Subject: Crop-spraying drone, 20,000 a year

We supply spraying equipment to a large farm-machinery maker and need an electric multirotor drone for fields and orchards. It is a mid-priced professional tool. Our customer reopens the price every year, so cost matters a good deal, but a drone lost over a crop costs us more than a saving on parts. Processes and suppliers are your choice.

It must carry 40 L (40 kg) of liquid and deliver 12 L/min in total. The operator must be able to change the droplet size in flight and see how much liquid is left. Ready to fly but unfilled, it should weigh no more than 50 kg with its battery. Fully loaded, it should hover for 0.12 h, about 7 minutes, on 12.5 kW.

Our operators already have chargers for a 52.2 V, 30 Ah (1567 Wh) pack of 12 kg, which fits within 280 x 190 x 370 mm. It has its own switch and protection. The pack supplier will adapt its case and contacts to your mounting.

Crews work from a 3.5 m square pad, and the whole machine, blades included, must stay inside it. For the pickup, one person folds it without tools to no more than 2.0 x 1.2 x 1.1 m. It must refuse to start if any folded part is not locked open. The battery must change in moments, and the tank must lift off for washing without tools.

It works outdoors in sun, dust, spray and fertiliser, and is hosed down daily: IP56. It must follow the ground and see obstacles ahead. If one motor fails in loaded flight, it must still come down under control.

# The design

**What 40 litres asks of the air**

At the brief's limits, take-off mass is 50 + 40 = 90 kg, or 883 N. The 3.5 m pad limits the swept area. Four rotor places of 1372 mm diameter sweep 5.9 m². The ideal hover power is 883^1.5 / √(2 × 1.225 × 5.9) = 6.9 kW. Hovering on 12.5 kW therefore asks for 55% overall efficiency, which is plausible but has to be measured.

**Eight rotors, but only four arms**

Four single rotors would be the cheapest layout, but one dead motor then leaves a corner without lift. Eight separate 0.97 m rotors in a ring would also fit the pad and sweep the same 5.9 m². They would need eight arms, hinges and locks, all to be folded by one person.

I put two counter-rotating rotors on each of four arms, 232 mm apart. The lower one works in the upper one's wash, and I accept that loss. Neighbouring discs pass about 40 mm apart in plan, so larger blades would need longer arms. The turning blades cover about 3.15 x 2.8 m.

**What each motor must give**

The parts add up to an estimated 55.8 kg, not 50, so take-off mass is 95.8 kg. Hover power rises to 12.5 × (95.8/90)^1.5 = 13.7 kW, or 1.71 kW a motor.

Each motor drives its rotor directly, with a 100 x 33 mm bought stator rated 4 kW, 10 N·m lasting and 19 N·m peak. A gearbox would allow a smaller motor but adds wear and a seal. If all 1.71 kW reached the shaft, 10 N·m would be enough above 1710/10 = 171 rad/s, or 1,630 rpm. A slower hover could exceed the lasting torque, so hover speed and winding temperature must be tested.

At 4 kW one rotor lifts about 117.5 × (4/1.71)^⅔ = 207 N, against 117 N in hover. With its partner dead, it holds 88% of that arm's normal lift, but only briefly: even at 2,500 rpm, 4 kW takes 4000/262 = 15 N·m, above the lasting torque. The opposite arm is throttled to match and the other two make up the rest.

The battery circuit is held to 400 A, or 20.9 kW. All eight together can therefore reach only (20.9/13.7)^⅔ = 1.3 times hover thrust.

**Blades that fold and must survive their own pull**

A blade weighs about 0.29 kg, with its centre of mass about 280 mm from the rotor axis. A full pack's 58.8 V spins it unloaded at 2,820 rpm, where it pulls 0.29 × 0.28 × 295² = 7.1 kN. That is about 29 MPa where the shank leaves the eye. Moulding glass-filled nylon suits 320,000 blades a year, but its wet strength, fatigue and creep round the eye's hole have still to be worked out.

The section is about a ninth of the chord thick, against flutter. That makes it 10 mm thick near the root, where a single shot would cool slowly and risk voids. Each blade is therefore a core with a skin moulded over it. It swings on a steel bush between PTFE washers, and an M8 bolt through a clamp shared by both blades holds it.

**Arms that lock by hand**

The arms are 50 x 46 mm carbon tubes. At full thrust, 2 × 207 N acts 666 mm beyond the root casting's end. That is 276 N·m over a section modulus of 3,480 mm³, or 79 MPa.

A telescopic arm would need sliding seals for its leads, so the arms swing sideways on 10 mm pins. A screwed collar could lock them, but it can be left half tight. An over-centre lever instead draws two hooks onto a catch pin with about 2 kN. The pull passes 2.4 mm inside the lever's pin, so it holds the lever shut. A magnet in the hook and a Hall sensor report the locked arm, not merely the open one.

The hooks press the root onto two sloping pads with about 2 × 79/64 = 2.5 kN. In hover, lift less the arm's own weight leaves about 135 N·m, which asks for 135/0.064 = 2.1 kN at the pads. At full thrust the pivot must share the moment; how much it can take has to be worked out, then tested.

The body climbs 13 degrees toward the tail. This sets the rear hinges 114 mm higher, so the folded rear arms pass above the front ones. Sprung cradles hold all four.

**A body round two heavy things**

Tank and battery sit between the front and rear rotors, and the flight controller trims the shift in balance as the tank empties. One large casting would need a very large die. Two smaller die-cast aluminium frames carry the hinges, and two 25 x 50 mm extruded tubes join them and carry cables.

The blown HDPE tank stands on three 50 kg load cells, which give the liquid left whatever its shape. Its weight alone would not keep it there: a gust or a tipped landing could drop it. Two 25 mm straps therefore pass over it, one before and one behind the filler, each with a hand buckle and with its ends screwed to the side tubes. Their 3 mm of play leaves the weight on the cells, and is less than the 9 mm depth of the trays under the tank's sides. Upside down, the full tank of about 45 kg would pull 440 N; each strap is rated 2 kN. The M4 screws at its ends are weaker, and need a sum that includes jolts.

The battery slides down two dovetail guides onto its contacts, under a spring latch. Bent aluminium skids carry the landing loads into both frames.

**Droplets set by speed, not pressure**

With pressure nozzles, droplet size changes with flow. Spinning discs largely separate the two. One 76 mm disc hangs under each rear rotor pair, in the downwash. Flinging 0.1 kg/s at 14,000 rpm takes 0.1 × 1466 × 0.038² = 0.21 N·m, and the motor gives 0.22 N·m lasting. That margin of 4% must also cover drag and friction; if tests show it doesn't, the motor must be stronger.

Two pumps give 6 L/min each. At 1 bar that is 10 W of hydraulic work from a 100 W motor. A magnetic coupling drives each impeller through a closed wall, so no shaft seal meets the chemicals.

**Leads, hoses and washing water**

Each motor has its own fused feed of two 5 mm leads, carrying about 33 A in loaded hover. Front leads run inside the side tubes. All arm leads pass through the hinge, with loose coils in the arm so that folding does not pull them tight.

Spray hoses go through the rear arms and down a fixed tube inside the hollow lower motor shaft. The front arms carry link antennas the same way. Enclosed motors would run hotter, so these stay open, with a fan and drain holes. Boards are coated and the rear bay has a gasket.

Radar units at nose and tail, and stereo cameras in the nose, watch ground and obstacles.

**Tools that pay at 20,000 a year**

- Frames, hinges and motor housings are die-cast A380, with draft, and are machined only at seats and holes.
- Motor mounts and side tubes are sawn from extrusions.
- Lock levers and blade clamps are forged, and hooks are stamped.
- Covers are moulded in ASA for sun, and loaded brackets in glass-filled nylon.
- Stators, magnets, carbon tubes, bearings, battery, radars and cameras are bought.

**Assembly and service**

Frames and tubes are screwed together first, then boards, arms, skids, nose and lid. Each arm arrives complete but for its two lock hooks, their washers and their magnet, which go on once it is pinned into its fork; then it is plugged in. With the battery out, two strap buckles, two hose unions with hand nuts and one plug free the tank.

**Check against the brief**

- Payload of 40 L: the tank is drawn for it, but its volume has yet to be measured in the model; lasting lift with it is to be tested, as the motors' hover torque is.
- Mass of 50 kg: missed, at an estimated 55.8 kg. Before release it must lose 5.8 kg, plus whatever the blade catches and rotor sensors add; a mass budget has to show where, and lighter parts may cost more.
- Loaded hover: missed. 13.7 kW instead of 12.5, and 1567/13,700 = 0.114 h, about 6.9 minutes. At 50 kg it would be back at 12.5 kW and 1567/12,500 = 0.125 h, if the 55% holds. The pack must also give 0.12 × 12,500 = 1,500 of its 1567 Wh at that heavy draw; both are to be measured.
- Existing 52.2 V pack: met, at 280 x 186 x 368 mm of the 280 x 190 x 370 allowed.
- Flow of 12 L/min: pumps and meter are sized for it; to be tested.
- Droplet size in flight: adjustable through disc speed; the spectrum is to be tested.
- Liquid left: weighed by the load cells; accuracy in flight is to be tested.
- Pad of 3.5 m: met, at about 3.15 x 2.8 m.
- Folded size: met, at about 1.8 x 1.0 x 0.92 m against 2.0 x 1.2 x 1.1, blades included.
- Folding, battery change and tank removal without tools: met, by levers, latch, buckles and hand nuts. Folding alone and changing the battery are to be timed.
- Start refused when unlocked: for the arms, sensors are fitted; to be tested with the flight software. Missed for the blades, which have neither lock nor sensor and are pulled straight by spinning. Before release, each blade needs a catch that holds it open, and each rotor a sensor that bars the start until both are home. Sensing them on a turning hub has to be worked out, and adds cost.
- Ground following and obstacles: to be tested.
- IP56: to be tested, fertiliser included. The motors are open, so their stators must be ordered with sealed windings, which the model doesn't specify yet.
- One motor out: the surviving motor's heating at 15 N·m over a whole descent has to be calculated; then all is to be tested, yaw control included.
- Volume of 20,000: the processes suit it.
- Price: not costed; parts, tools and labour have to be.

The model doesn't have the changes to mass and blades yet: it still shows the 55.8 kg design, and lacks the blade catches and the rotor sensors.

Some weak spots stay open. Some castings keep sharp inside corners away from the arm loads, and these need rounding. Nothing senses an open strap buckle: a loose half is about 0.36 m long and could reach a front rotor's blades, 0.21 m away in plan, so each half needs a keeper that stops it short. Until then the crew must check both buckles before each start. The airframe has no stop button: the handset stops the motors. The buyer has yet to say whether that is enough.

design.py (build123d, millimetres) builds the pieces and their assembly, and ends with product, the parts list, where each made piece names the folder of its shop programs. Part 1 of 5:

FILE: design.py
"""Crop-spraying drone: four folding arms, eight coaxial rotors, a 40 L tank and two spinning-disc atomizers.

The nose points to -y, so the aircraft's left is +x. Frames and covers are drawn in the aircraft's axes; the rest in
those of their hinge, pod, motor, controller, tank or pump.
"""
from collections import namedtuple
from functools import cache
from math import acos, asin, cos, degrees, pi, radians, sin, tan

from build123d import *


ORIGIN, EX, EY, EZ = Vector(0, 0, 0), Vector(1, 0, 0), Vector(0, 1, 0), Vector(0, 0, 1)
ADD, CUT, KEEP = Mode.ADD, Mode.SUBTRACT, Mode.INTERSECT
SIDES = (1, -1)
FLIP = Rot(180, 0, 0)
PRESS = 0.03  # of a pin in its reamed hole
GLUE = 0.1  # a sealing glue line
SHUT_OFF = 3.5  # the lean of an edge along which the halves of a mould shut on each other
BOARD_T, BOARD_HOLE = 1.6, 3.2
PITCH = {3: 0.5, 4: 0.7, 5: 0.8, 6: 1, 8: 1.25}  # ISO 261 coarse

# Arms: hinge place, heading, rise, twist of the hinge, twist of the pod, fold
ARM_LENGTH = 770
FRONT_ARM = ((197, -360, 472), -27.5, 8.5, -5, 7, 116)
REAR_ARM = ((206, 203, 586), 41.4, -2, -9, -9, 133)
TUBE_D, TUBE_WALL, TUBE_START = 50, 2, 26

# Hinge: x along the arm, y toward the side it folds to
PIVOT_Y, PIVOT_D, KNUCKLE_R, KNUCKLE_HALF = 32, 10, 11, 28
FORK_BACK, FORK_SEAT, FORK_END = -24, -17.5, 76
FORK_IN, FORK_OUT, FORK_GAP_HALF, FORK_FACE_HALF = 29, 36, 30.1, 36.2
FORK_FLUTE = (35, 20, 1.2)  # start, radius and depth
FORK_SCREWS = [(y, s * 21) for y in (-10, 22) for s in SIDES]
ROOT_R, ROOT_END, ROOT_BORE = 28.6, 104, TUBE_D + 0.2
ROOT_SCREW_X, ROOT_SCREW_SEAT = 88, 31
LOCK_SENSOR_X, LOCK_SENSOR_SEAT, LOCK_SENSOR_SIZE = 43.5, -37, (11, 24, 17)
ROOT_PADS, HOSE_INLET = (56, 72, 16, 24), (-10, 11)
CATCH, LEVER_PIN, HOOK_PIN = (62, -43), (94, -43), (116, -39)  # the hook's pull passes 2.4 inside the lever's pin
HOOK_Z, HOOK_T = 13.2, 3
CATCH_D, CATCH_END_D, CATCH_THROW, CATCH_HALF, CATCH_BODY = 10, 8, 0.6, 20, 12.5
LEVER_HALF = 6

# Pod: z along the rotors, x along the arm
MOUNT_HALF, MOUNT_FACE, MOUNT_FLANGE, MOUNT_EAR, MOUNT_SLIT = 32, 46, 8, 9, 3
MOUNT_SCREWS = [(s * 18, 36) for s in SIDES]
GUARD_ROWS = [(-60, 61, 1), (-24, 77, 11), (36, 74, 10), (60, 61, 1)]  # height, radius, how far the ridge stands out
GUARD_SCREWS, GUARD_SEAT = [(-52, 36), (-52, -34)], 16
ESC_X, ESC_Y = -125, 26.5
ESC_L, ESC_W, ESC_DEPTH, ESC_FIN_TIP, ESC_WALL, ESC_CORNER, LENS_H = 86, 48, 28.5, 35.5, 2.5, 3, 9.5
PAD_T, PAD_GAP, ESC_SPACER, ESC_BOARD = 1, 0.75, 20, (78, 40)
ESC_BOARD_Z = ESC_DEPTH - ESC_WALL - PAD_GAP
LINK_Z = ESC_BOARD_Z - ESC_SPACER - 2 * BOARD_T
ESC_BOARD_SCREWS, LINK_POSTS = [(x, s * y) for x, y in ((35, 6.4), (-35, 13)) for s in SIDES], [(-5.5, s * 4.4) for s in SIDES]
ESC_SCREWS, ESC_SCREW_Z = (-36, 36), 18.5
ESC_INLET_X, ESC_PHASE_Z, ESC_PHASE_PITCH, ESC_LENS_X = -19, 18.8, 12.7, -33
BRACKET_FLOOR, TUBE_PORT, LINER_T, LINER_GAP = 29, 25, 1.5, 1.2  # port and liner
ADAPTER_END, ADAPTER_HEAD, ADAPTER_BORE, LANCE_THREAD = -148, -132, 14.5, 30
LANCE_PIN_R, ADAPTER_NOSE = 10.5, -24
ANTENNA_TIP = -250
ATOMIZER_X, ATOMIZER_TOP, BULKHEAD, FEED_Z, DISC_Z, DISC_D = -60, -290, -340, -348, -374, 76
FEED_BOSS, FEED_END, FEED_DROP, FEED_CORE, VALVE_X = 30, 10, 12.4, 6.7, 36
LANCE_SCREWS, LANCE_TURN, LANCE_WALL = [(6, -222), (-39, -258)], 20, 2.4
SKIRT_Z, TOP_DISC_Z = DISC_Z + 6, (DISC_Z + 4, DISC_Z + 10)

# Motor: z from its face on the mount
STATOR_D, STATOR_H, STATOR_BORE, STATOR_Z, SLOTS, POLES = 100, 33, 80, 13, 36, 42  # slots and poles
BELL_D, BELL_SPIGOT, BELL_RIM, BELL_TOP, BELL_BOSS = 110, 106, 53, 56, 64
BELL_SPIGOT_Z, RING_SHRINK = STATOR_Z + STATOR_H + 0.3, 0.09  # the magnet ring is shrunk on hot, with retaining compound
FAN_D, FAN_Z, FAN_VANES, FAN_SCREW_R = 136, 59, 24, 30
SHAFT_D, SHAFT_BORE, BEARING_D, BEARING_W, BEARING_Z = 25, 21, 47, 12, (4, 32)  # sealed 6005 bearings
JOURNAL_D, BEARING_SEAT = SHAFT_D + 0.01, BEARING_D - 0.02  # k5 and N7
BASE_FLOOR, BASE_SCREW_R = 4, 32
WELL_DRAIN, WELL_DRAIN_R, SHAFT_DRAIN = 5, 33.5, 10
ROTOR_D, BLADE_PIVOT, BLADE_ROOT, CLAMP_T, CLAMP_EYE = 1372, 32, 10.2, 7, 24
BLADE_BUSH = 12  # 0.2 under root and washers: the bolt squeezes the washers until the clamp seats on the bush
BLADE_Z = BELL_BOSS + 1 + BLADE_ROOT / 2
CLAMP_Z = BELL_BOSS + 2 + BLADE_ROOT
BLADE_ROWS = [  # from the pivot: station, leading edge, trailing edge, thickness, pitch angle
    (9, 15, -15, 9.4, 0), (30, 20, -20, 9.8, 2), (65, 24, -27, 10, 11), (110, 31, -42, 10, 20), (165, 34, -50, 9.4, 20),
    (240, 33, -48, 8.6, 17), (330, 28, -41, 7.5, 14.5), (420, 23, -34, 6.3, 12.5), (510, 18, -27, 5, 11),
    (585, 12, -22, 3.8, 10), (630, 5, -20, 2.8, 9.5), (ROTOR_D / 2 - BLADE_PIVOT, -5, -19, 1.8, 9.5)]
BLADE_SHANK, CORE_ROWS, CORE_SHARE, CORE_PIPS = 100, BLADE_ROWS[:-3], 0.35, (110, 240, 420)
CORE_CHORD = [(0.06, 0.2), (0.3, CORE_SHARE), (0.55, 0.3), (0.8, 0.2)]  # along the chord, and the core's thickness there, as shares of the blade's
BLADE_HEEL, BLADE_GATE_Y, CORE_TAB = -19, 3, 5  # the flat behind the eye where both shots are gated, side by side
BLADE_FOLD = {1: (-113, 139), -1: (-120.5, 106)}  # upper and lower, backward and forward, until the blade meets the hub
ROTOR_ANGLES = [(65, 22), (21, 32), (38, 98), (46, 73)]  # upper and lower, from the arm

# Frame: two castings and two side tubes that climb toward the tail
RAIL = Pos(0, -305, 468) * Rot(13, 0, 0)
RAIL_X, RAIL_W, RAIL_H, RAIL_LENGTH, RAIL_ROOM = 162.5, 25, 50, 462, (17, 36)
RAIL_SCREWS, HORN_ROOF = (12, 38, 64), 5  # from each end
FRAME_WALL, END_WALL, CABLE_HOLE = 3.5, 9, 24
FRONT_Y, FRONT_Z, FRONT_DRAFT = (-390, -312), (424, 512), 1.5
REAR_Y, REAR_Z, REAR_DRAFT, HORN_ROOT, HORN_HALF = (188, 264), (542, 630), 2, 130, 19.5
FRONT_HAUNCH = [(133, FRONT_Y[0]), (165, FRONT_Y[0]), (165, -360), (151, -383, 5), (133, -382)]  # in plan, under the deck
ARCH_CROWN, ARCH_R, ARCH_SPLAY = 65, 12, 5  # the crown from the rim
REAR_HAUNCH = [(198, HORN_ROOT), (216, HORN_ROOT), (216, 160), (207.5, 160), (207.5, 137, 5), (198, 137)]  # in plan, at the rim
AVIONICS_Z, AVIONICS_BOARD, DAMPER_H = 498, (156, 56), 8
AVIONICS_SCREWS = [(sx * 60, sy * 23) for sx in SIDES for sy in SIDES]
POWER_Z, POWER_BOARD, POWER_T = 556, (212, 58), 2.4
SOCKET_TAIL, SOCKET_TAIL_Y = (35, 3), 7
POWER_SCREWS = [(sx * x, y) for sx in SIDES for x, y in ((101, -24), (101, 24), (25, -24))]
CRADLE_SCREWS, CRADLE_REACH = (-22, 22), (146, 128)  # screws along the foot; front and rear cradle from the pivot
BATTERY_HALF, BATTERY_Y, BATTERY_Z, BATTERY_LEDGE = 140, (64, 184), (374, 700), 655
GUIDE_X, GUIDE_LENGTH, GUIDE_SCREWS, GUIDE_PLAY, SOCKET_FLOAT = 85, 130, (40, 90), 0.25, 1
BATTERY_HEAD, LUG_TOP, LUG_SIZE = 105, 686, (4, 12, 12)
LATCH_T, LATCH_BEND, LATCH_HALF, LATCH_FOOT, LATCH_KNEE, LATCH_TAB, LATCH_FLARE = 1, 4, 13, (122, 36), 60, 22, 25
RTK_AT, RTK_H = (172, 166), 48

# Landing gear: each skid lies in a plane that leans in; corners as (y, height along that plane)
SKID_D, SKID_WALL, SKID_BEND, SKID_X, SKID_LEAN = 25, 2, 50, 225, 6.5
SKID_CORNERS = [(-345, 403), (-418, 88), (-386, 0), (-262, 0), (-141, 128), (108, 124), (224, 0), (410, 0), (226, 519)]
CROSSBAR_D, CROSSBAR_WALL, CROSSBAR_HEIGHT, CROSSBAR_GAP = 18, 1.5, 200, 15
SOCKET_DEPTH, LEG_BOLT, LEG_HOLE = 42, 24, 5.2
TEE_SCREWS, TEE_SEAT, TEE_GAP = [(22, 18.3), (22, -18.3)], 5, 0.6

# Nose. A facet is a point on it and its outward normal, on the +x side
COVER_WALL, GRILLE_T = 2.2, 2.5
NOSE_TOP = ((0, -485, 510), (0, -0.12, 1))
NOSE_BROW = [NOSE_TOP, ((139, -483, 507), (0.2, -0.93, -0.3)), ((139, -464, 447), (0.08, -0.46, -0.88)),
             ((0, -420, 422), (0, -0.03, -1)), ((138, -480, 500), (1, -0.2, -0.04))]
HUMP_SIDE = ((46, -464, 566), (0.63, -0.12, 0.77))
NOSE_PROW = [((0, -531, 531), (0, -0.96, -0.29)), ((45, -531, 531), (0.62, -0.75, -0.22)), HUMP_SIDE,
             ((0, -531, 534), (0, -0.84, 0.54)), ((0, -500, 565), (0, -0.03, 1)), ((0, -510, 462), (0.03, -0.6, -0.8)),
             ((0, -490, 449), (0, -0.03, -1)), ((47, -531, 531), (0.66, -0.5, 0.56)), ((118, -440, 500), (1, -0.04, -0.04))]
LAMP_X, LAMP_SEAT, LAMP_SIZE, LAMP_DIP, LAMP_PITCH = 159, (-467, 475), (33, 70, 24), 4, 36
NOSE_CHEEK = [((0, *LAMP_SEAT), (0, -cos(radians(LAMP_DIP)), -sin(radians(LAMP_DIP)))), ((0, -485, 512), (0, -0.12, 1)),
              ((178, -467, 475), (0.9, -0.43, -0.04)), ((205, -410, 475), (1, -0.03, -0.04)), ((136, -467, 475), (-1, -0.04, -0.04)),
              ((0, -465, 439), (0, -0.36, -0.93)), ((203, -412, 445), (0.72, -0.3, -0.62))]
SEAM = Plane((0, -488, 455), (1, 0, 0), (0, -0.1, 1))
NOSE_BACK, CHIN_BACK, CHEEK_BACK = -340, -392, -408
RIDGE_X, RIDGE_W, RIDGE_LAND = 138, 8, [(-462, 460), (-460, 448, 4), (-430, 432.5), (-430, 460)]
SEAM_SCREWS = [(s * x, y) for s in SIDES for x, y in ((44, 12), (184, 56))]  # on the seam
HOOD_SCREW = (122, -362)
CARRIER_FRONT, STEREO_X, STEREO_Z, STEREO_FRONT = -476, 56, 492, -520
CARRIER_SCREWS = [(s * 47, z) for s in SIDES for z in (40, 74)]  # on the frame's front wall
RADAR = Pos(0, -464, 557) * Rot(4, 0, 0)
RADAR_D, RADAR_SEAM, RADAR_TOP, RADAR_SPIGOT = 68, 51, 137, 64
RADAR_SCREWS = [(s * 22, 11) for s in SIDES]
CAMERA_AT, CAMERA_SCREWS = (0, -497, 378), [(s * 12, 470) for s in SIDES]
BELLY_Z, BELLY_SCREWS = 398, [(s * 88, -382) for s in SIDES]
TAIL_FRONT, TAIL_BACK, TAIL_SCREWS = 258, 322, [(s * 90, 590) for s in SIDES]
TAIL = [((0, TAIL_BACK, 0), (0, 1, 0)), ((0, TAIL_FRONT, 640), (0, 0.2, 1)), ((0, TAIL_FRONT, 514), (0, 0.1, -1)),
        ((198, TAIL_FRONT, 560), (0.85, 0.5, -0.45)), ((198, TAIL_FRONT, 560), (0.8, 0.55, 0.5))]
LATCH_SCREWS = [(115, 196), (115, 256)]
LID_SCREWS = [(s * x, y) for s in SIDES for x, y in (*LATCH_SCREWS, (196, 138))]
GASKET_T, GASKET_GAP, LID_STOP = 2, 1.4, 8

# Tank: z up from its outlet, y along the mould's pull
TANK = Pos(0, -36, 240) * Rot(7, 0, 0)
TANK_WALL, TANK_SHOULDER, TANK_BLEND, FOOT_BLEND = 2.5, 342, 2.5, 1.5
TANK_BACK = ((0, 142, 434), (0, cos(radians(5)), -sin(radians(5))))
TANK_UPPER = [TANK_BACK, ((187, 0, 0), (1, -0.025, 0)), ((187, 0, 0), (1, 0.025, 0)), ((0, 0, TANK_SHOULDER), (0, -0.02, -1)),
              ((0, 0, TANK_SHOULDER), (0, sin(radians(6)), -cos(radians(6)))), ((0, -260, 352), (0, -1, 0.1)),
              ((183, -200, 400), (0.7, -0.7, 0.07)), ((0, 0, 492), (0, -0.125, 1)), ((0, 0, 492), (0, 0.1, 1)),
              ((0, -250, 385), (0, -0.56, 0.83)), ((100, 0, 492), (0.36, -0.116, 0.93)), ((100, 0, 492), (0.36, 0.093, 0.93))]
TANK_SLOPE, TANK_CHIN = ((0, 52, 0), (0, 0.95, -0.31)), ((0, -125, 12), (0, -0.16, -1))
TANK_LOWER = [((0, 139, 434), TANK_BACK[1]), TANK_SLOPE, TANK_CHIN, ((0, 0, 400), (0, 0, 1)),
              ((144, 0, 0), (1, -0.02, 0)), ((144, 0, 0), (1, 0.02, 0)), ((108, 0, 0), (1, -0.02, -0.2)), ((108, 0, 0), (1, 0.02, -0.2)),
              ((0, -222, 300), (0, -1, -0.1)), ((0, -168, 68), (0, -0.95, -0.3)), ((0, -168, 68), (0, -0.8, -0.6)),
              ((0, 0, 0), (0, -0.02, -1)), ((0, 0, 0), (0, 0.02, -1)), ((110, -165, 76), (0.6, -0.4, -0.69))]
FILLER_LEAN = 15
FILLER = Pos(117, 0, 480) * Rot(0, FILLER_LEAN, 0)
FILLER_D, FILLER_H, OUTLET_D, OUTLET_H, COLLAR_WALL, COLLAR_FOOT, SEAL_GAP = 100, 38, 44, 18, 3.8, 4.5, 1.6
CELL_RAIL_Y, CELL_FRONT, CELL_H, SADDLE_L, SADDLE_WALL = 282, (0, -318), 19, 80, 3
TRAY_FLOOR, TRAY_RIM, FOOT_OUT, FOOT_SLOPE, FOOT_PLAY = CELL_H + 3.5, 31.4, 3, 15, 0.8
BOSS_H, INSERT_D, COLLAR_LIP, NECK_TAPER = 8, 6.3, 2.5, 0.6
SPRAY_BOX, SPRAY_BOX_SCREWS = (196, 150), [(sx * 84, y) for sx in SIDES for y in (-58, 40)]
STRAP_W, STRAP_T, STRAP_OUT = 25, 2, 14  # sleeves hold the straps' ends out, clear of the tank's sides

# Pump: z outward along its shaft from the tank's middle, y up
PUMP_DROP, PUMP_D, PUMP_FACE, PUMP_JOINT, PUMP_MOTOR_Z, PUMP_END = 46, 48, 40, 62, 98, 142.5
PUMP_OUTLET, PUMP_SPOUT, SPOUT_BORE, PUMP_EAR_R, BARREL_EAR, IMPELLER_Z = (14, 49), 38, 7, 28.5, 8, 52
THRUST_Z, SPINDLE_END, PUMP_FLAT, MAGNET_SCREW_Z = 44, 36, 2.5, 93.3
GLAND_W, GLAND_R, LEAD_IN, LEAD_ANGLE = 2.2, 0.3, 1.6, 20  # radial glands for 1.5 mm O-rings, to ISO 3601-2
PORT_GLAND, PUMP_GLAND, GLAND_PLAY = 10.1, 22.1, 0.15  # the bores' radii, and the play of the steps that enter them
PUMP_CLAMP_Z, PUMP_CLAMP_W, PUMP_FOOT, PUMP_COVER_RIM = 82, 12, 35, PUMP_MOTOR_Z - 2


# ---------------------------------------------------------------- features

def lean(angle):
    return tan(radians(angle))


def polar(r, angle, z=0):
    return Vector(r * cos(radians(angle)), r * sin(radians(angle)), z)


def spot(place, *point):
    """Where a point of a placed piece lies."""
    return (place * Pos(Vector(*point))).position


def way(place, direction):
    return spot(place, direction) - place.position


def facing(point, direction, x_dir=None):
    """The place at a point whose z axis looks along a direction."""
    return Plane(origin=Vector(point), x_dir=x_dir, z_dir=Vector(direction)).location


def level(z):
    return Pos(0, 0, z)


def across(y, side=1):
    """A sketch of (x, z) at y, to be raised toward +y; with side -1 toward -y. Its points go through flat()."""
    return facing((0, y, 0), EY * side, EX)


def flat(points, side=1):
    return [(p[0], -side * p[1], *p[2:]) for p in points]


def mirrored(half):
    """A whole outline from its +x half."""
    return [*half, *[(-p[0], *p[1:]) for p in reversed(half)]]


def outline(points, r=0):
    """A polygon; a third number rounds that corner, and r the others."""
    with BuildSketch() as sketch:
        Polygon(*[tuple(p[:2]) for p in points], align=None)
        for p in points:
            if radius := p[2] if len(p) > 2 else r:
                fillet(sketch.vertices().sort_by_distance((p[0], p[1], 0))[0], radius)
    return sketch.sketch


def oblong(x0, x1, y0, y1, r=0):
    return outline([(x0, y0), (x1, y0), (x1, y1), (x0, y1)], r)


def centred(length, width, r=0):
    return oblong(-length / 2, length / 2, -width / 2, width / 2, r)


def pad(sketch, place, height, taper=0, mode=ADD, foot_r=0, end_r=0):
    """Extrudes a sketch from a place, narrowing by the taper, and rounds the edges of its foot or its end."""
    with BuildPart() as feature:
        extrude(sketch, height, dir=EZ)
        if taper:
            draft(feature.faces().filter_by(Plane.XY, reverse=True), Plane.XY, taper)
        for k, r in ((0, foot_r), (-1, end_r)):
            if r:
                fillet(feature.faces().sort_by(Axis.Z)[k].edges(), r)
    add(place * feature.part, mode=mode)


def turned(profile, place=Location(), mode=ADD):
    """Revolves a profile of (radius, z)."""
    with BuildPart() as feature:
        revolve(Plane.XZ * outline(profile), Axis.Z)
    add(place * feature.part, mode=mode)


def peg(at, direction, d, height, draft=0, mode=ADD):
    """A round boss or hole of diameter d at its foot, narrowing by the draft."""
    turned([(0, 0), (d / 2, 0), (d / 2 - height * lean(draft), height), (0, height)], facing(at, direction), mode)


def rooted_boss(at, direction, d, height, draft, r):
    """A peg that is blended into the wall it stands on."""
    skirt = d / 2 + r + 0.1
    turned([(0, -r), (skirt, -r), (skirt, 0), (d / 2, 0, r), (d / 2 - height * lean(draft), height), (0, height)], facing(at, direction))


def ring(bore, d, z0, z1, place=Location(), mode=ADD):
    turned([(bore / 2, z0), (d / 2, z0), (d / 2, z1), (bore / 2, z1)], place, mode)


Screwed = namedtuple("Screwed", "male d pitch mouth floor")


def thread_ends(t, moulded, seat=None):
    """(radius, z) along a thread from its mouth: at the major diameter, or with stock and draft as it leaves the mould. Up to a seat it stays as moulded."""
    def raw(z):
        draft = abs(t.mouth - z) * lean(0.6)
        return t.d / 2 + (0.3 + draft if t.male else -0.54 * t.pitch - draft), z
    if moulded:
        return [raw(t.mouth), raw(seat or t.floor)]
    return [(t.d / 2, t.mouth), (t.d / 2, t.floor)] + ([raw(t.floor), raw(seat)] if seat else [])


def brick(x0, x1, y0, y1, z0, z1, place=Location(), mode=ADD):
    pad(oblong(x0, x1, y0, y1), place * level(z0), z1 - z0, mode=mode)


def trim(point, normal):
    """Cuts off all that lies beyond a plane."""
    split(bisect_by=Plane(Vector(point), z_dir=Vector(normal)), keep=Keep.BOTTOM)


def faceted(facets, inset=0, r=0, both=True):
    """The block that the facets bound, each moved in by inset, with all its edges rounded if r is given; both: mirrored in x too."""
    with BuildPart() as block:
        Box(2400, 2400, 2400)
        for point, normal in facets:
            point, normal = Vector(point), Vector(normal).normalized()
            for s in SIDES if both and abs(normal.X) > 1e-6 else (1,):
                n = Vector(s * normal.X, normal.Y, normal.Z)
                trim(Vector(s * point.X, point.Y, point.Z) - n * (r or inset), n)
        if r:
            offset(amount=r - inset, kind=Kind.ARC)
    return block.part


def on_facet(facet, x, y=None, z=None, inset=0):
    """The place on a facet at x and y, or x and z, looking outward."""
    n = Vector(facet[1]).normalized()
    reach = n.dot(Vector(facet[0])) - n.X * x
    point = Vector(x, y, (reach - n.Y * y) / n.Z) if z is None else Vector(x, (reach - n.Z * z) / n.Y, z)
    return facing(point - n * inset, n, EX - n * n.X)


Drilled = namedtuple("Drilled", "at along d depth tap tap_depth ream sink", defaults=(0, 0, 0, 0))


def plain(place, d, depth, sink=0):
    """A hole that goes into the face at a place, against its z axis."""
    return Drilled(place.position, way(place, -EZ), d, depth, sink=sink)


def reamed(place, d, depth):
    return plain(place, round(d - 0.2, 1), depth)._replace(ream=d)


def tapped(place, size, depth):
    return plain(place, round(size - PITCH[size], 2), depth + 3 * PITCH[size])._replace(tap=size, tap_depth=depth)


def drill(holes):
    for h in holes:
        r = (h.ream or h.d) / 2
        mouth = [(h.tap / 2, -1), (h.tap / 2, h.tap_depth), (r, h.tap_depth)] if h.tap else [(r, -1)]
        if h.sink:
            mouth = [(h.sink / 2, -1), (h.sink / 2, 0), (r, h.sink / 2 - r)]
        turned([(0, -1), *mouth, (r, h.depth), (0, h.depth + 0.6 * r)], facing(h.at, h.along), CUT)


# ---------------------------------------------------------------- places

Arm = namedtuple("Arm", "name side front upright hinge pod fold")


def lay_arm(name, side, sizes):
    (x, y, z), heading, rise, hinge_twist, pod_twist, fold = sizes
    axis = Pos(side * x, y, z) * Rot(0, 0, heading if side > 0 else 180 - heading) * Rot(0, -rise, 0)
    upright, front = axis * Rot(side * hinge_twist, 0, 0), y < 0
    hinge = upright if front == (side > 0) else upright * FLIP
    return Arm(name, side, front, upright, hinge, axis * Pos(ARM_LENGTH, 0, 0) * Rot(side * pod_twist, 0, 0), fold)


ARMS = [lay_arm("front left", 1, FRONT_ARM), lay_arm("front right", -1, FRONT_ARM),
        lay_arm("rear left", 1, REAR_ARM), lay_arm("rear right", -1, REAR_ARM)]
FRONT_ARMS, REAR_ARMS = ARMS[:2], ARMS[2:]

Rotor = namedtuple("Rotor", "name arm up hand motor hub controller")  # hand 1: counter-clockwise from above


def lay_rotor(arm, up, angle):
    half = arm.pod if up > 0 else arm.pod * FLIP
    motor = half * level(MOUNT_FACE)
    return Rotor(f"{arm.name} {'upper' if up > 0 else 'lower'}", arm, up, up * arm.side * (-1 if arm.front else 1),
                 motor, motor * Rot(0, 0, up * angle), half * facing((ESC_X, ESC_Y, 0), EY, EX))


ROTORS = [lay_rotor(arm, up, angle) for arm, angles in zip(ARMS, ROTOR_ANGLES) for up, angle in zip(SIDES, angles)]
BLADE_PIVOTS = [(rotor, rotor.hub * Rot(0, 0, turn) * Pos(BLADE_PIVOT, 0, 0)) for rotor in ROTORS for turn in (0, 180)]
LANCES = [arm.pod * Rot(0, 0, -arm.side * LANCE_TURN) for arm in REAR_ARMS]
ATOMIZERS = [lance * Pos(ATOMIZER_X, 0, 0) for lance in LANCES]
BASE_SCREWS = [polar(BASE_SCREW_R, 45 + 90 * k) for k in range(4)]

FRONT_WALL = facing((0, FRONT_Y[0], FRONT_Z[0]), (0, -1, lean(FRONT_DRAFT)), EX)
BAY_WALL = facing((0, REAR_Y[0], REAR_Z[1]), (0, -1, -lean(REAR_DRAFT)), EX)
TAIL_WALL = facing((0, REAR_Y[1], REAR_Z[1]), (0, 1, -lean(REAR_DRAFT)), EX)
AVIONICS = Pos(0, sum(FRONT_Y) / 2, AVIONICS_Z - DAMPER_H) * FLIP
POWER = Pos(0, sum(REAR_Y) / 2, POWER_Z)
GUIDES = [BAY_WALL * Pos(s * GUIDE_X, BATTERY_LEDGE - REAR_Z[1], 0) for s in SIDES]
LAMPS = [Pos(s * LAMP_X, *LAMP_SEAT) * Rot(90 + LAMP_DIP, 0, 0) for s in SIDES]
VENTS = [on_facet(((s * HUMP_SIDE[0][0], *HUMP_SIDE[0][1:]), (s * HUMP_SIDE[1][0], *HUMP_SIDE[1][1:])), s * 82, -418) for s in SIDES]
HOOD_SCREWS = [on_facet(NOSE_TOP, s * HOOD_SCREW[0], HOOD_SCREW[1]) for s in SIDES]
MODULES = [FRONT_WALL * Pos(s * 92, 50, 0) for s in SIDES]
SPRAY = on_facet(TANK_SLOPE, 0, z=100) * Rot(0, 0, 180)
LEVEL_SWITCH = on_facet(TANK_CHIN, 0, -98)
PUMPS = [facing((0, 0, -PUMP_DROP), EX * s, EY * s) for s in SIDES]
PUMP_EARS = [polar(PUMP_EAR_R, 90 * k) for k in range(4)]
PUMP_FEET = [on_facet((ORIGIN, (0, 0.02 * y, -1)), s * (PUMP_CLAMP_Z + 6), y * PUMP_FOOT) for s in SIDES for y in SIDES]

SKIDS = [Pos(s * SKID_X, 0, SKID_D / 2) * Rot(0, -s * SKID_LEAN, 0) * facing(ORIGIN, EX, EY) for s in SIDES]


def leg_end(arm):
    """The top of the leg under an arm: z runs down the leg, x along its cross bolt."""
    top, below = [Vector(*p) for p in (SKID_CORNERS[:2] if arm.front else SKID_CORNERS[:-3:-1])]
    return SKIDS[arm.side < 0] * facing(top, below - top, EZ * arm.side)


def tee_place(arm):
    """Where the crossbar meets that leg: x runs inward along the bar, y up."""
    leg = leg_end(arm)
    down = way(leg, EZ)
    point = leg.position + down * ((spot(SKIDS[0], 0, CROSSBAR_HEIGHT, 0).Z - leg.position.Z) / down.Z)
    return facing(point, down.cross(EX * -arm.side), EX * -arm.side)


def leg_screws(arm):
    points, z = (((133, -382), (136, -320)), FRONT_Z[0]) if arm.front else (((130, 226), (166, 182)), REAR_Z[0])
    return [Pos(arm.side * x, y, z) * FLIP for x, y in points]


def folded(arm):
    """The place of the hinge's moving half with the arm folded."""
    return arm.hinge * Pos(0, PIVOT_Y, 0) * Rot(0, 0, arm.fold) * Pos(0, -PIVOT_Y, 0)


def cradle_place(arm):
    """A cradle's foot on the side tube (x outward, z along the folded arm), and the middle of its jaw from there."""
    centre, along = spot(folded(arm), CRADLE_REACH[not arm.front], 0, 0), way(folded(arm), EX)
    along = Vector(0, along.Y, along.Z).normalized() * (-arm.side if arm.front else arm.side)
    start, run = spot(RAIL, arm.side * (RAIL_X + RAIL_W / 2), 0, 0), way(RAIL, EY)
    foot = facing(start + run * ((centre - start).dot(along) / run.dot(along)), along, EX * arm.side)
    return foot, spot(foot.inverse(), centre)


TEES = [tee_place(arm) for arm in ARMS]
TEE_LEAN = degrees(asin(sum(abs(way(leg_end(arm), EZ).X) for arm in ARMS) / 4))
CROSSBAR_LENGTH = 2 * (round(TEES[0].position.X) - CROSSBAR_GAP)
FRONT_RAIL_SCREWS = [RAIL * Pos(s * RAIL_X, y, RAIL_H / 2 + HORN_ROOF) for s in SIDES for y in RAIL_SCREWS]
REAR_RAIL_SCREWS = [RAIL * Pos(s * RAIL_X, RAIL_LENGTH - y, -RAIL_H / 2 - HORN_ROOF) * FLIP for s in SIDES for y in RAIL_SCREWS]
SIDE_CELLS = [RAIL * Pos(s * RAIL_X, CELL_RAIL_Y, RAIL_H / 2) * Rot(0, 0, 90 * s) for s in SIDES]
FRONT_CELL = Pos(*CELL_FRONT, FRONT_Z[1])
STRAPS = [RAIL * Pos(0, 180, 6), RAIL * Pos(0, 306, -6) * Rot(-13, 0, 0)]  # before the filler, and upright behind it
STRAP_ENDS = [facing((s * (RAIL_X + RAIL_W / 2), 0, 0), EX * s) for s in SIDES]


# ---------------------------------------------------------------- hinge and lock

def trough(r, top):
    """The fork's U, as a sketch of (y, z): a half round whose flanks open by 1 degree."""
    rise = r / cos(radians(1))
    return outline([(top, rise + top * lean(1)), (-r, rise - r * lean(1), r - 0.3),
                    (-r, r * lean(1) - rise, r - 0.3), (top, -rise - top * lean(1))])


def along_arm(x):
    return facing((x, 0, 0), EX, EY)


def fork_room():
    """What the die's core fills: the trough, a flute that thins its floor under the lug, and the way for the cables through the fork's back."""
    with BuildPart() as room:
        pad(trough(FORK_IN, 80), along_arm(FORK_SEAT - 2), 140)
        trim((FORK_SEAT + 0.2, 30, 0), (-1, -lean(1), 0))
        x, r, depth = FORK_FLUTE
        turned([(0, x - 5), (r - 2 * depth, x - 5), (r, x), (r, FORK_END + 40), (0, FORK_END + 40)], Pos(0, r - FORK_IN - depth, 0) * along_arm(0))
        wide = 12.5 + 93 * lean(SHUT_OFF)
        pad(outline([(80, wide), (-13, 12.5, 12), (-13, -12.5, 12), (80, -wide)]), along_arm(FORK_BACK - 40), 60)
    return room.part


def fork_casting():
    with BuildPart() as fork:
        pad(trough(FORK_OUT, PIVOT_Y + KNUCKLE_R + 1), along_arm(FORK_BACK - 3), FORK_END - FORK_BACK + 6)
        trim((FORK_BACK - 0.3, -FORK_OUT, 0), (-1, -lean(1), 0))
        trim(*FORK_MOUTH)
        pad(centred(25, 25, 3), facing((CATCH[0], -FORK_IN, 0), -EY, EX), 22, 3)  # lug of the catch pin
        pad(oblong(-6.5, 20, -6.25, 6.25, 1), facing((CATCH[0], -52, 0), EY, EX), 52 - FORK_OUT - 0.5, 3, CUT)
        pad(oblong(-7, 9, -12, 12, 2), facing((LOCK_SENSOR_X, -FORK_IN, 0), -EY, EX), -FORK_IN - LOCK_SENSOR_SEAT, 3)
        add(fork_room(), mode=CUT)
        pad(outline([(-40, -70), *FORK_EDGE, (100, -70)]), level(-50), 100, mode=KEEP)
    return fork.part


FORK_MOUTH = ((FORK_END, -FORK_OUT / 2, 0), (1, lean(SHUT_OFF), 0))
FORK_EDGE = [(-40, 33), (-15, 33), (-8, PIVOT_Y + KNUCKLE_R, 6), (12, PIVOT_Y + KNUCKLE_R, 10), (34, 24, 10), (100, 14)]
CATCH_SEAT = Pos(CATCH[0], CATCH[1] + CATCH_THROW, 0)
LOCK_SENSOR, LOCK_SENSOR_SCREWS = facing((LOCK_SENSOR_X, LOCK_SENSOR_SEAT, 0), -EY, EX), [Pos(-1, s * 5, 0) for s in SIDES]
FORK_HOLES = [reamed(CATCH_SEAT * level(CATCH_BODY), CATCH_D + 0.1, 27), tapped(CATCH_SEAT * facing((-12, 0, 0), -EX), 5, 8),
              *[tapped(LOCK_SENSOR * screw, 3, 9.5) for screw in LOCK_SENSOR_SCREWS], *[plain(facing((*HOSE_INLET, s * (FORK_OUT + 0.2)), EZ * s), 12, 8) for s in SIDES]]
SEAT_CUTTER, SEAT_WIDTH = 63, 4  # the washers' seats are swept by a side cutter
SEAT_CENTRE = (0, PIVOT_Y - KNUCKLE_R + SEAT_CUTTER / 2)


def make_hinge_fork():
    with BuildPart() as fork:
        add(fork_casting())
        trim((FORK_BACK, 0, 0), -EX)
        for y, z in FORK_SCREWS:
            peg((FORK_BACK, y, z), EX, 6.6, 10, mode=CUT)
            peg((FORK_SEAT, y, z), EX, 10.5, 3, mode=CUT)
        for s in SIDES:
            peg((*SEAT_CENTRE, s * FORK_GAP_HALF), EZ * -s, SEAT_CUTTER, SEAT_WIDTH, mode=CUT)
            peg((0, PIVOT_Y, s * FORK_FACE_HALF), EZ * s, 20, 3, mode=CUT)
        peg((0, PIVOT_Y, -40), EZ, PIVOT_D, 80, mode=CUT)
        drill(FORK_HOLES)
    return fork.part


CATCH_HOLES = [plain(facing(polar(CATCH_D / 2, turn, z), polar(1, turn)), 3, CATCH_D + 1) for turn, z in ((0, 4), (90, -4))]


def make_catch_pin():
    """Its ends are eccentric: turned by a tommy bar, it sets the lever to 90 N, and a set screw keeps it there."""
    with BuildPart() as pin:
        ring(0, CATCH_D, -CATCH_BODY, CATCH_BODY)
        ring(0, CATCH_END_D, -CATCH_HALF, CATCH_HALF, Pos(0, -CATCH_THROW, 0))
        drill(CATCH_HOLES)
    return pin.part


KNUCKLE_UNDERSIDE = [(1, 0), (1 - 14 * lean(SHUT_OFF), 14), (-KNUCKLE_R, PIVOT_Y - 7)]
ROOT_CORE = [(0, -1), (22.7, -1), (23, TUBE_START + 0.3), (24.22, TUBE_START + 0.3), (24.92, ROOT_END + 1), (0, ROOT_END + 1)]


def root_casting():
    with BuildPart() as root:
        pad(oblong(2, 82, -ROOT_R + 0.05, ROOT_R - 0.05), across(0), 39, 1)  # ribbed back
        with BuildPart():  # knuckle
            pad(oblong(-20, 20, -ROOT_R + 0.05, ROOT_R - 0.05), across(0), 50, 1)
            pad(outline([*KNUCKLE_UNDERSIDE, (0.5 - KNUCKLE_R, PIVOT_Y + KNUCKLE_R, 10.5), (10, PIVOT_Y + KNUCKLE_R, 6), (16, 34), (16, 0)]),
                level(-40), 80, mode=KEEP)
        for x0, x1 in ((19, 37), (40, 58), (61, 78.5)):
            for z in (-17.5, 0, 17.5):
                pad(oblong(x0, x1, z - 7.2, z + 7.2, 2), across(40, -1), 32, 1.5, CUT)
        turned([(0, 1), (ROOT_R, 1.5), (ROOT_R, ROOT_END), (0, ROOT_END + 0.5)], along_arm(0))
        with BuildPart():  # two bare pads seat in the fork as in a vee of 90 degrees; the flanks stay clear
            x0, x1, z0, z1 = ROOT_PADS
            for s in SIDES:
                pad(oblong(x0, x1, *sorted((s * z0, s * z1))), across(-10, -1), 20, 2)
            ring(0, 2 * FORK_IN, x0 - 1, x1 + 1, along_arm(0), KEEP)
        with BuildPart(mode=CUT):  # three lugs remain of the knuckle
            for s in SIDES:
                pad(oblong(-20, 16, s * 11.8 - 7.9, s * 11.8 + 7.9, 2), across(44, -1), 38, 1)
            ring(0, 52.4, -21, 17, along_arm(0), CUT)
        for s in SIDES:  # ears of the lever, bosses of the tube's screws
            pad(centred(19.4, 6.6, 1.5), facing((LEVER_PIN[0], -24, s * 9.8), -EY, EX), 26.5, 1.5)
            peg((ROOT_SCREW_X, 0, s * 26), EZ * s, 10.2, ROOT_SCREW_SEAT + 0.3 - 26)
        turned(ROOT_CORE, along_arm(0), CUT)
    return root.part


ROOT_SCREWS = [Pos(ROOT_SCREW_X, 0, 0) * half * level(ROOT_SCREW_SEAT) for half in (Location(), FLIP)]
ROOT_HOLES = [reamed(Pos(*LEVER_PIN, 13), 6 - PRESS, 28), *[tapped(place, 5, 9) for place in ROOT_SCREWS]]


def make_arm_root():
    with BuildPart() as root:
        add(root_casting())
        turned([(0, TUBE_START), (ROOT_BORE / 2, TUBE_START), (ROOT_BORE / 2, ROOT_END + 1), (0, ROOT_END + 1)], along_arm(0), CUT)
        for s in SIDES:
            peg((0, PIVOT_Y, s * KNUCKLE_HALF), EZ * s, 25, 3, mode=CUT)
            peg((ROOT_SCREW_X, 0, s * ROOT_SCREW_SEAT), EZ * s, 10.5, 3, mode=CUT)
        peg((0, PIVOT_Y, -40), EZ, PIVOT_D, 80, mode=CUT)
        drill(ROOT_HOLES)
    return root.part


PIVOT_LENGTH = 2 * FORK_FACE_HALF - 0.2
PIVOT_PROFILE = [(0, 4), (7.5, 4), (8, 3.5), (8, 0), (PIVOT_D / 2 - 0.02, 0), (PIVOT_D / 2 - 0.02, 0.6 - PIVOT_LENGTH), (4.5, -PIVOT_LENGTH), (0, -PIVOT_LENGTH)]
PIVOT_HOLES = [tapped(level(-PIVOT_LENGTH) * FLIP, 6, 13)]


def make_arm_pivot():
    with BuildPart() as pivot:
        turned(PIVOT_PROFILE)
        drill(PIVOT_HOLES)
    return pivot.part


LEVER_REST = (158, -TUBE_D / 2)
LEVER_HOLES = [reamed(Pos(*LEVER_PIN, LEVER_HALF), 6.1, 14), reamed(Pos(*HOOK_PIN, HOOK_Z - 0.6), 6.1, 28)]


def lever_forging():
    side_view = outline([(86, -51, 6), (77.5, -38, 2), (112, -30, 8), (148, -30, 3), (LEVER_REST[0] - 5, LEVER_REST[1], 2), (LEVER_REST[0] + 5, LEVER_REST[1], 2),
                         (166, -46, 8), (192, -45, 3), (193, -53, 3), (162, -56, 12), (148, -46, 10), (122, -53, 12)])
    with BuildPart() as lever:
        pad(side_view, level(0), LEVER_HALF, 5)
        peg((*HOOK_PIN, LEVER_HALF - 1), EZ, 15, HOOK_Z - LEVER_HALF + 0.4, 5)
        mirror(about=Plane.XY)
    return lever.part


def make_lock_lever():
    with BuildPart() as lever:
        add(lever_forging())
        drill(LEVER_HOLES)
    return lever.part


HOOK_HOLES = [reamed(level(HOOK_T), 6 - PRESS, HOOK_T + 2)]
HOOK_SPAN = (Vector(*HOOK_PIN) - Vector(*CATCH)).length
HOOK = Pos(*HOOK_PIN, 0) * facing(ORIGIN, EZ, Vector(*HOOK_PIN) - Vector(*CATCH))
# The barb reaches 1.7 behind the catch pin: the hook comes off only once the lever has moved it forward
HOOK_OUTLINE = [(9, 8, 7), (-26, 6, 8), (12 - HOOK_SPAN, -4.1, 4), (-HOOK_SPAN - 4, -4.1, 3.5), (-HOOK_SPAN - 4, 1.6, 3.5), (-HOOK_SPAN - 0.6, 5.7, 1.5),
                (-HOOK_SPAN - 9, 5.7, 6), (-HOOK_SPAN - 21.6, -1, 6), (-HOOK_SPAN - 21.6, -13, 6), (-28, -17, 30), (9, -9, 7)]
HOOK_MAGNET, HOOK_MAGNET_D = (-HOOK_SPAN - 14.4, -6), 5


def make_lock_hook():
    with BuildPart() as hook:
        extrude(outline(HOOK_OUTLINE), HOOK_T, dir=EZ)
        peg((*HOOK_MAGNET, 0), EZ, HOOK_MAGNET_D + 0.1, HOOK_T, mode=CUT)
        drill(HOOK_HOLES)
    return hook.part


def make_arm_tube(twist):
    """Roll-wrapped carbon, in the pod's axes; twist: how far the root is turned against them."""
    with BuildPart() as tube:
        ring(TUBE_D - 2 * TUBE_WALL, TUBE_D, TUBE_START - ARM_LENGTH, MOUNT_HALF, along_arm(0))
        peg((ESC_X + ESC_INLET_X, -30, 0), EY, TUBE_PORT, 60, mode=CUT)
        peg(ORIGIN, -EZ, 20, 30, mode=CUT)
        peg(ORIGIN, -EY, 5.1, 30, mode=CUT)
        ring(0, 5.1, -30, 30, Pos(ROOT_SCREW_X - ARM_LENGTH, 0, 0) * Rot(twist, 0, 0), CUT)
    return tube.part


# ---------------------------------------------------------------- motor and rotor

def mount_section():
    """A ring between two flanges, on slanting webs; a sketch of (y, z)."""
    under = MOUNT_FACE - MOUNT_FLANGE
    with BuildSketch() as section:
        Circle(TUBE_D / 2 + 4)
        for sz in SIDES:
            add(oblong(-30, 30, min(sz * under, sz * MOUNT_FACE), max(sz * under, sz * MOUNT_FACE), 1))
            for sy in SIDES:
                add(outline([(sy * 19, sz * 19), (sy * 22, sz * 16), (sy * 29.5, sz * (under + 1.5)), (sy * 25.7, sz * (under + 1.5))]))
        add(oblong(24, 42, -MOUNT_EAR, MOUNT_EAR, 1))
        add(oblong(-ROOT_SCREW_SEAT, -26, -6, 6, 1))
        Circle(TUBE_D / 2, mode=CUT)
    return section.sketch


MOUNT_KEY = facing((0, -ROOT_SCREW_SEAT, 0), -EY)  # a screw through the tube's wall sets the pod's tilt and place
MOUNT_HOLES = [tapped(MOUNT_KEY, 5, 8),
               *[tapped(half * Pos(p) * level(MOUNT_FACE), 5, MOUNT_FLANGE + 2)._replace(depth=MOUNT_FLANGE + 3.5) for half in (Location(), FLIP) for p in BASE_SCREWS],
               *[plain(Pos(x, y, MOUNT_EAR), 5.5, MOUNT_EAR - 1) for x, y in MOUNT_SCREWS],
               *[tapped(Pos(x, y, -MOUNT_EAR) * FLIP, 5, MOUNT_EAR + 0.5) for x, y in MOUNT_SCREWS],
               plain(level(MOUNT_FACE), SHAFT_DRAIN, MOUNT_FLANGE + 1),  # water from the upper motor's hollow shaft leaves between the webs
               Drilled(Vector(0, 0, -MOUNT_FACE), EZ, 17, 26, 18, MOUNT_FLANGE + 2)]


def make_motor_mount():
    with BuildPart() as mount:
        pad(mount_section(), along_arm(-MOUNT_HALF), 2 * MOUNT_HALF)
        brick(-MOUNT_HALF, MOUNT_HALF, 20, 44, -MOUNT_SLIT / 2, MOUNT_SLIT / 2, mode=CUT)
        drill(MOUNT_HOLES)
    return mount.part


BASE_TOP, BASE_WALL_TOP = BEARING_Z[1] + BEARING_W, 40


def motor_base_casting():
    with BuildPart() as base:
        turned([(23.1, 0), (54, 0), (53.9, BASE_FLOOR), (41.8, BASE_FLOOR), (41.5, STATOR_Z + 0.4), (40.75, STATOR_Z + 0.4), (40.3, BASE_WALL_TOP),
                (37.6, BASE_WALL_TOP), (36.9, BASE_FLOOR), (27, BASE_FLOOR), (26.2, BASE_TOP), (23.1, BASE_TOP), (22.8, BEARING_Z[1] + 0.4),
                (21.5, BEARING_Z[1] + 0.4), (21.1, BEARING_Z[0] + BEARING_W - 0.4), (22.7, BEARING_Z[0] + BEARING_W - 0.4)])
        for k in range(12):  # air and the phase leads pass here
            pad(oblong(42.4, 51, -8, 8, 3), Rot(0, 0, 30 * k) * level(BASE_FLOOR + 0.01) * FLIP, BASE_FLOOR + 1, 3, CUT)
        for p in BASE_SCREWS:
            peg(p + EZ * BASE_FLOOR, -EZ, 5.9, BASE_FLOOR, 3, CUT)
        for k in range(4):  # the well round the bearings drains past the mount's edges
            peg(polar(WELL_DRAIN_R, 90 * k, BASE_FLOOR), -EZ, WELL_DRAIN, BASE_FLOOR, 3, CUT)
    return base.part


def make_motor_base():
    with BuildPart() as base:
        add(motor_base_casting())
        ring(STATOR_BORE, 90, STATOR_Z, BASE_TOP, mode=CUT)
        ring(0, BEARING_SEAT, 0, BEARING_Z[0] + BEARING_W, mode=CUT)
        ring(0, BEARING_SEAT, BEARING_Z[1], BASE_TOP, mode=CUT)
    return base.part


def make_stator():
    with BuildPart() as stator:
        with BuildSketch(Plane.XY.offset(STATOR_Z)):
            Circle(STATOR_D / 2)
            Circle(STATOR_BORE / 2 + 0.02, mode=CUT)
            with PolarLocations(STATOR_D / 2, SLOTS, 180 / SLOTS):
                Rectangle(3, 2, mode=CUT)
        extrude(amount=STATOR_H)
    return stator.part


def make_winding():
    """The coils' heads on one end of the stack."""
    with BuildPart() as winding:
        with BuildSketch():
            with PolarLocations(46.2, SLOTS):
                Rectangle(6.4, 6.4)
        extrude(amount=4.5)
        ring(85, 88, 0, 3)
    return winding.part


def make_magnet_ring():
    with BuildPart() as rotor:
        ring(BELL_SPIGOT - RING_SHRINK, BELL_D, STATOR_Z - 2, BELL_RIM)
        with BuildSketch(Plane.XY.offset(STATOR_Z)):
            with PolarLocations(STATOR_D / 2 + 2, POLES):
                Rectangle(3, 6.2)
        extrude(amount=STATOR_H)
    return rotor.part


def bell_casting():
    with BuildPart() as bell:
        turned([(11.9, BASE_TOP - 0.4), (15.95, BASE_TOP - 0.4), (16.3, 52, 1), (50.2, 52), (50.4, BELL_SPIGOT_Z), (53.3, BELL_SPIGOT_Z), (53.5, BELL_RIM - 0.4),
                (BELL_D / 2, BELL_RIM - 0.4), (BELL_D / 2 - 0.3, BELL_TOP), (11.6, BELL_TOP)])
        for k in range(4):  # windows for air, and for the key to the base screws
            pad(outline([(21, -3, 2.5), (44, -17, 4), (49, 0, 20), (44, 17, 4), (21, 3, 2.5)]), Rot(0, 0, 45 + 90 * k) * level(51), 6, 3, CUT)
        for s in SIDES:
            peg((s * BLADE_PIVOT, 0, BELL_TOP), EZ, 19, BELL_BOSS - BELL_TOP, 3)
            peg((s * BLADE_PIVOT, 0, 52), -EZ, 14, 3, 3)
            peg((s * BLADE_PIVOT, 0, 49), EZ, 6.2, BELL_BOSS - 49, 2, CUT)
            peg((0, s * FAN_SCREW_R, BELL_TOP), EZ, 7, FAN_Z - BELL_TOP, 3)
    return bell.part


BELL_HOLES = [*[tapped(Pos(s * BLADE_PIVOT, 0, BELL_BOSS), 8, 18) for s in SIDES], *[tapped(Pos(0, s * FAN_SCREW_R, FAN_Z), 3, 8.5) for s in SIDES]]


def make_motor_bell():
    """With its magnet ring and shaft it is balanced to G 6.3, by putty under the rim."""
    with BuildPart() as bell:
        add(bell_casting())
        ring(0, SHAFT_D, 40, 60, mode=CUT)
        ring(0, 40, 40, BASE_TOP, mode=CUT)
        ring(BELL_SPIGOT, 120, 40, BELL_RIM, mode=CUT)
        drill(BELL_HOLES)
    return bell.part


SHAFT_END, SHAFT_HEAD, SHAFT_PRESS, CLIP_GROOVE = 1, (29, BELL_TOP + 2), SHAFT_D + 0.05, (23.9, 1.3)  # groove to DIN 471

def make_rotor_shaft():
    r, clip = JOURNAL_D / 2, BEARING_Z[0]
    with BuildPart() as shaft:
        turned([(SHAFT_BORE / 2, SHAFT_END), (r - 0.4, SHAFT_END), (r, SHAFT_END + 0.4), (r, BASE_TOP), (SHAFT_PRESS / 2, BASE_TOP + 0.5), (SHAFT_PRESS / 2, BELL_TOP),
                (SHAFT_HEAD[0] / 2, BELL_TOP), (SHAFT_HEAD[0] / 2, SHAFT_HEAD[1]), (SHAFT_BORE / 2, SHAFT_HEAD[1])])
        ring(CLIP_GROOVE[0], 30, clip - CLIP_GROOVE[1], clip, mode=CUT)
    return shaft.part


def make_motor_fan():
    """Its vanes throw the air out that comes up through the windings."""
    with BuildPart() as fan:
        turned([(15.5, FAN_Z), (FAN_D / 2, FAN_Z), (FAN_D / 2, FAN_Z + 2), (15.5, FAN_Z + 2)])
        for k in range(FAN_VANES):
            pad(oblong(BELL_D / 2 + 0.5, FAN_D / 2 - 0.5, -0.7, 0.7), Rot(0, 0, k * 360 / FAN_VANES) * level(FAN_Z) * FLIP, 8, 1)
        for s in SIDES:
            peg((s * BLADE_PIVOT, 0, FAN_Z), EZ, 19.4, 2, mode=CUT)
            peg((0, s * FAN_SCREW_R, FAN_Z), EZ, 3.4, 2, mode=CUT)
    return fan.part


def fullness(t):
    """The blade's thickness along its chord, as a share; t runs from 0 at the leading edge to pi."""
    return sin(t) * (0.92 + 0.42 * cos(t))


def camber(x):
    """The share of the thickness that lies over the chord."""
    return 0.7 if x > BLADE_SHANK else 0.5


def aerofoil(x, lead, trail, thick, pitch):
    """A section with both edges rounded."""
    def skin(share):
        turns = [pi * k / 10 for k in range(11)]
        points = [Vector(x, y := lead + (trail - lead) * (1 - cos(t)) / 2, y * lean(pitch) + share * thick * fullness(t)) for t in turns]
        return Edge.make_spline(points, [EZ * share * thick * rate for rate in (0.42, -0.16)], parameters=list(range(11)), scale=False)
    return Wire([skin(camber(x)), skin(camber(x) - 1)])


@cache
def whole_blade():
    """Solid, and a ninth of its chord thick against flutter: even at the shank, which leaves the eye at the eye's thickness,
    with a nearly flat underside further out. Blades are weighed and paired within 0.2 g."""
    with BuildPart() as blade:
        half = BLADE_ROOT / 2
        turned([(6.1, 0), (6.15, -half), (16, -half), (20, -2, 2), (20.1, 0), (20, 2, 2), (16, half), (6.15, half)])
        for s in SIDES:
            trim((BLADE_HEEL, 0, 0), (-1, 0, s * lean(1)))
        add(Solid.make_loft([aerofoil(*row) for row in BLADE_ROWS]))
    return blade.part


def blade_middle(row, along):
    """The point midway between the blade's faces, at a share of the chord."""
    x, lead, trail, thick, pitch = row
    y = lead + (trail - lead) * along
    return Vector(x, y, y * lean(pitch) + (camber(x) - 0.5) * thick * fullness(acos(1 - 2 * along)))


def core_edges(row):
    """The crests of the core's leading and trailing edge. Both edges are blunt, 1 thick at least."""
    return blade_middle(row, CORE_CHORD[0][0]) + EY * 0.2, blade_middle(row, CORE_CHORD[-1][0]) - EY * 0.2


def core_section(row):
    (nose, tail), thick = core_edges(row), row[3]
    over, under = [[blade_middle(row, along) + EZ * (s * share * thick / 2) for along, share in CORE_CHORD] for s in SIDES]
    return Wire.make_polygon([nose, *over, tail, *reversed(under)])


@cache
def first_shot():
    """The blade's core. Its eye and three pairs of pips hold it in the second mould, and a tab brings its gate out to the heel."""
    with BuildPart() as core:
        half = CORE_SHARE * BLADE_ROOT / 2
        turned([(0, -half), (17.4, -half), (17.5, 0), (17.4, half), (0, half)])
        trim((BLADE_HEEL + 3, 0, 0), -EX)  # room for the second shot to spread
        for side in (Location(), FLIP):
            pad(oblong(BLADE_HEEL - 1, -12, -CORE_TAB / 2, CORE_TAB / 2), Pos(0, BLADE_GATE_Y, 0) * side, half, 2)
        add(Solid.make_loft([core_section(row) for row in CORE_ROWS], ruled=True))
        for row in CORE_ROWS:
            if row[0] in CORE_PIPS:
                turned([(0, -7), (1.1, -7), (1.25, 0), (1.1, 7), (0, 7)], Pos(blade_middle(row, 0.4)))
    return core.part


def other_hand(piece):
    with BuildPart() as twin:
        mirror(piece, about=Plane.XZ)
    return twin.part


@cache
def make_blade_core_ccw():
    with BuildPart() as core:
        add(first_shot())
        add(whole_blade(), mode=KEEP)
    return core.part


def make_blade_core_cw():
    return other_hand(make_blade_core_ccw())


@cache
def make_blade_ccw():
    with BuildPart() as blade:
        add(whole_blade())
        add(first_shot(), mode=CUT)
    return blade.part


def make_blade_cw():
    return other_hand(make_blade_ccw())


def clamp_forging():
    with BuildPart() as clamp:
        plan = outline(mirrored([(12, -22, 30), (BLADE_PIVOT + 16, -14, 13), (BLADE_PIVOT + 16, 14, 13), (12, 22, 30)]))
        for half in (Location(), FLIP):
            pad(plan, level(CLAMP_T / 2) * half, CLAMP_T / 2 + 0.8, 5)
    return clamp.part


def make_blade_clamp():
    with BuildPart() as clamp:
        add(clamp_forging())
        brick(-60, 60, -30, 30, 0, CLAMP_T, mode=KEEP)
        peg(ORIGIN, EZ, CLAMP_EYE, CLAMP_T, mode=CUT)
        for s in SIDES:
            peg((s * BLADE_PIVOT, 0, 0), EZ, 8.4, CLAMP_T, mode=CUT)
    return clamp.part


# ---------------------------------------------------------------- guard and speed controllers

def guard_section(z, r, ridge):
    return Wire([Edge.make_three_point_arc((-r, 0, z), polar(r, 135, z), (0, r, z)),
                 Edge.make_tangent_arc((0, r, z), EX, (r + ridge, 0, z)), Edge.make_line((r + ridge, 0, z), (-r, 0, z))])


def guard_room():
    with BuildPart() as room:
        turned([(0, -70), (57.5, -70), (57.5, -52), (54, -50), (54, -44), (66, -22), (65, 32), (54, 44), (54, 50), (57.5, 52), (57.5, 70), (0, 70)])
        pad(oblong(-120, -30, -TUBE_D / 2, TUBE_D / 2), across(0), 52, 2)
    return room.part


@cache
def make_guard_left():
    with BuildPart() as guard:
        add(Solid.make_loft([guard_section(*row) for row in GUARD_ROWS], ruled=True))
        pad(oblong(-81, -30, -34, 36, 8), across(0), 58, 3)  # collar round the arm
        with BuildPart(mode=CUT):
            add(guard_room())
            for x, z in GUARD_SCREWS:
                peg((x, 60, z), -EY, 17.6, 60, 1, CUT)
        for x, z in GUARD_SCREWS:
            peg((x, 70, z), -EY, 13, 70 - GUARD_SEAT, 1.5, CUT)
            peg((x, 0, z), EY, 5, GUARD_SEAT, 1, CUT)
    return guard.part


def make_guard_right():
    with BuildPart() as guard:
        mirror(make_guard_left(), about=Plane.XZ)
    return guard.part


ESC_EDGE = ESC_W / 2 - ESC_SCREW_Z * lean(1.5)
PHASE_OUTLETS = [facing((ESC_L / 2 - ESC_PHASE_Z * lean(1.5), k * ESC_PHASE_PITCH, ESC_PHASE_Z), EX) for k in (-1, 0, 1)]
ESC_HOLES = [*[tapped(facing((x, s * ESC_EDGE, ESC_SCREW_Z), EY * s), 4, 7.5) for x in ESC_SCREWS for s in SIDES],
             *[tapped(Pos(x, y, ESC_BOARD_Z) * FLIP, 3, 5.5) for x, y in ESC_BOARD_SCREWS],
             *[plain(place, 8, 3.2) for place in PHASE_OUTLETS]]


def controller_casting():
    with BuildPart() as case:
        pad(centred(ESC_L, ESC_W, ESC_CORNER), level(0), ESC_DEPTH, 1.5)
        for x in (-21, *range(6, 31, 5)):
            pad(centred(2.4, ESC_W - 2), Pos(x, 0, ESC_DEPTH), ESC_FIN_TIP - ESC_DEPTH, 2.5)
        pad(oblong(-17.5, 2.5, 1 - ESC_W / 2, ESC_W / 2 - 1, 2), level(ESC_DEPTH), 3.5, 3)
        for x, y in ESC_BOARD_SCREWS:
            peg((x, y, ESC_DEPTH), EZ, 7, 6, 3)
        x, y = ESC_L / 2 - ESC_WALL, ESC_W / 2 - ESC_WALL
        pad(outline(mirrored([(x - 10, -y), (x - 9, 3.2 - y), (x, 3.2 - y), (x, y - 3.2), (x - 9, y - 3.2), (x - 10, y)]), 1.2), level(0), ESC_DEPTH - ESC_WALL, 1.5, CUT)
        for x, y in ESC_BOARD_SCREWS:
            peg((x, y, ESC_DEPTH - ESC_WALL), -EZ, 7, ESC_DEPTH - ESC_WALL - ESC_BOARD_Z, 3)
        pad(centred(8, 10, 2), Pos(ESC_LENS_X, 0, ESC_BOARD_Z), 5, 3, CUT)  # the arm light shines through here
    return case.part


def make_controller_case():
    with BuildPart() as case:
        add(controller_casting())
        drill(ESC_HOLES)
    return case.part


ESC_BOARD_OUTLINE = mirrored([(28, -ESC_BOARD[1] / 2), (31, -17), (ESC_BOARD[0] / 2, -17), (ESC_BOARD[0] / 2, 17), (31, 17), (28, ESC_BOARD[1] / 2)])


def bare_board(sketch, screws, thickness=BOARD_T):
    with BuildPart() as board:
        extrude(sketch, thickness, dir=EZ)
        with Locations(*screws):
            Hole(BOARD_HOLE / 2)
    return board.part


def make_controller_board():
    return bare_board(outline(ESC_BOARD_OUTLINE), ESC_BOARD_SCREWS)
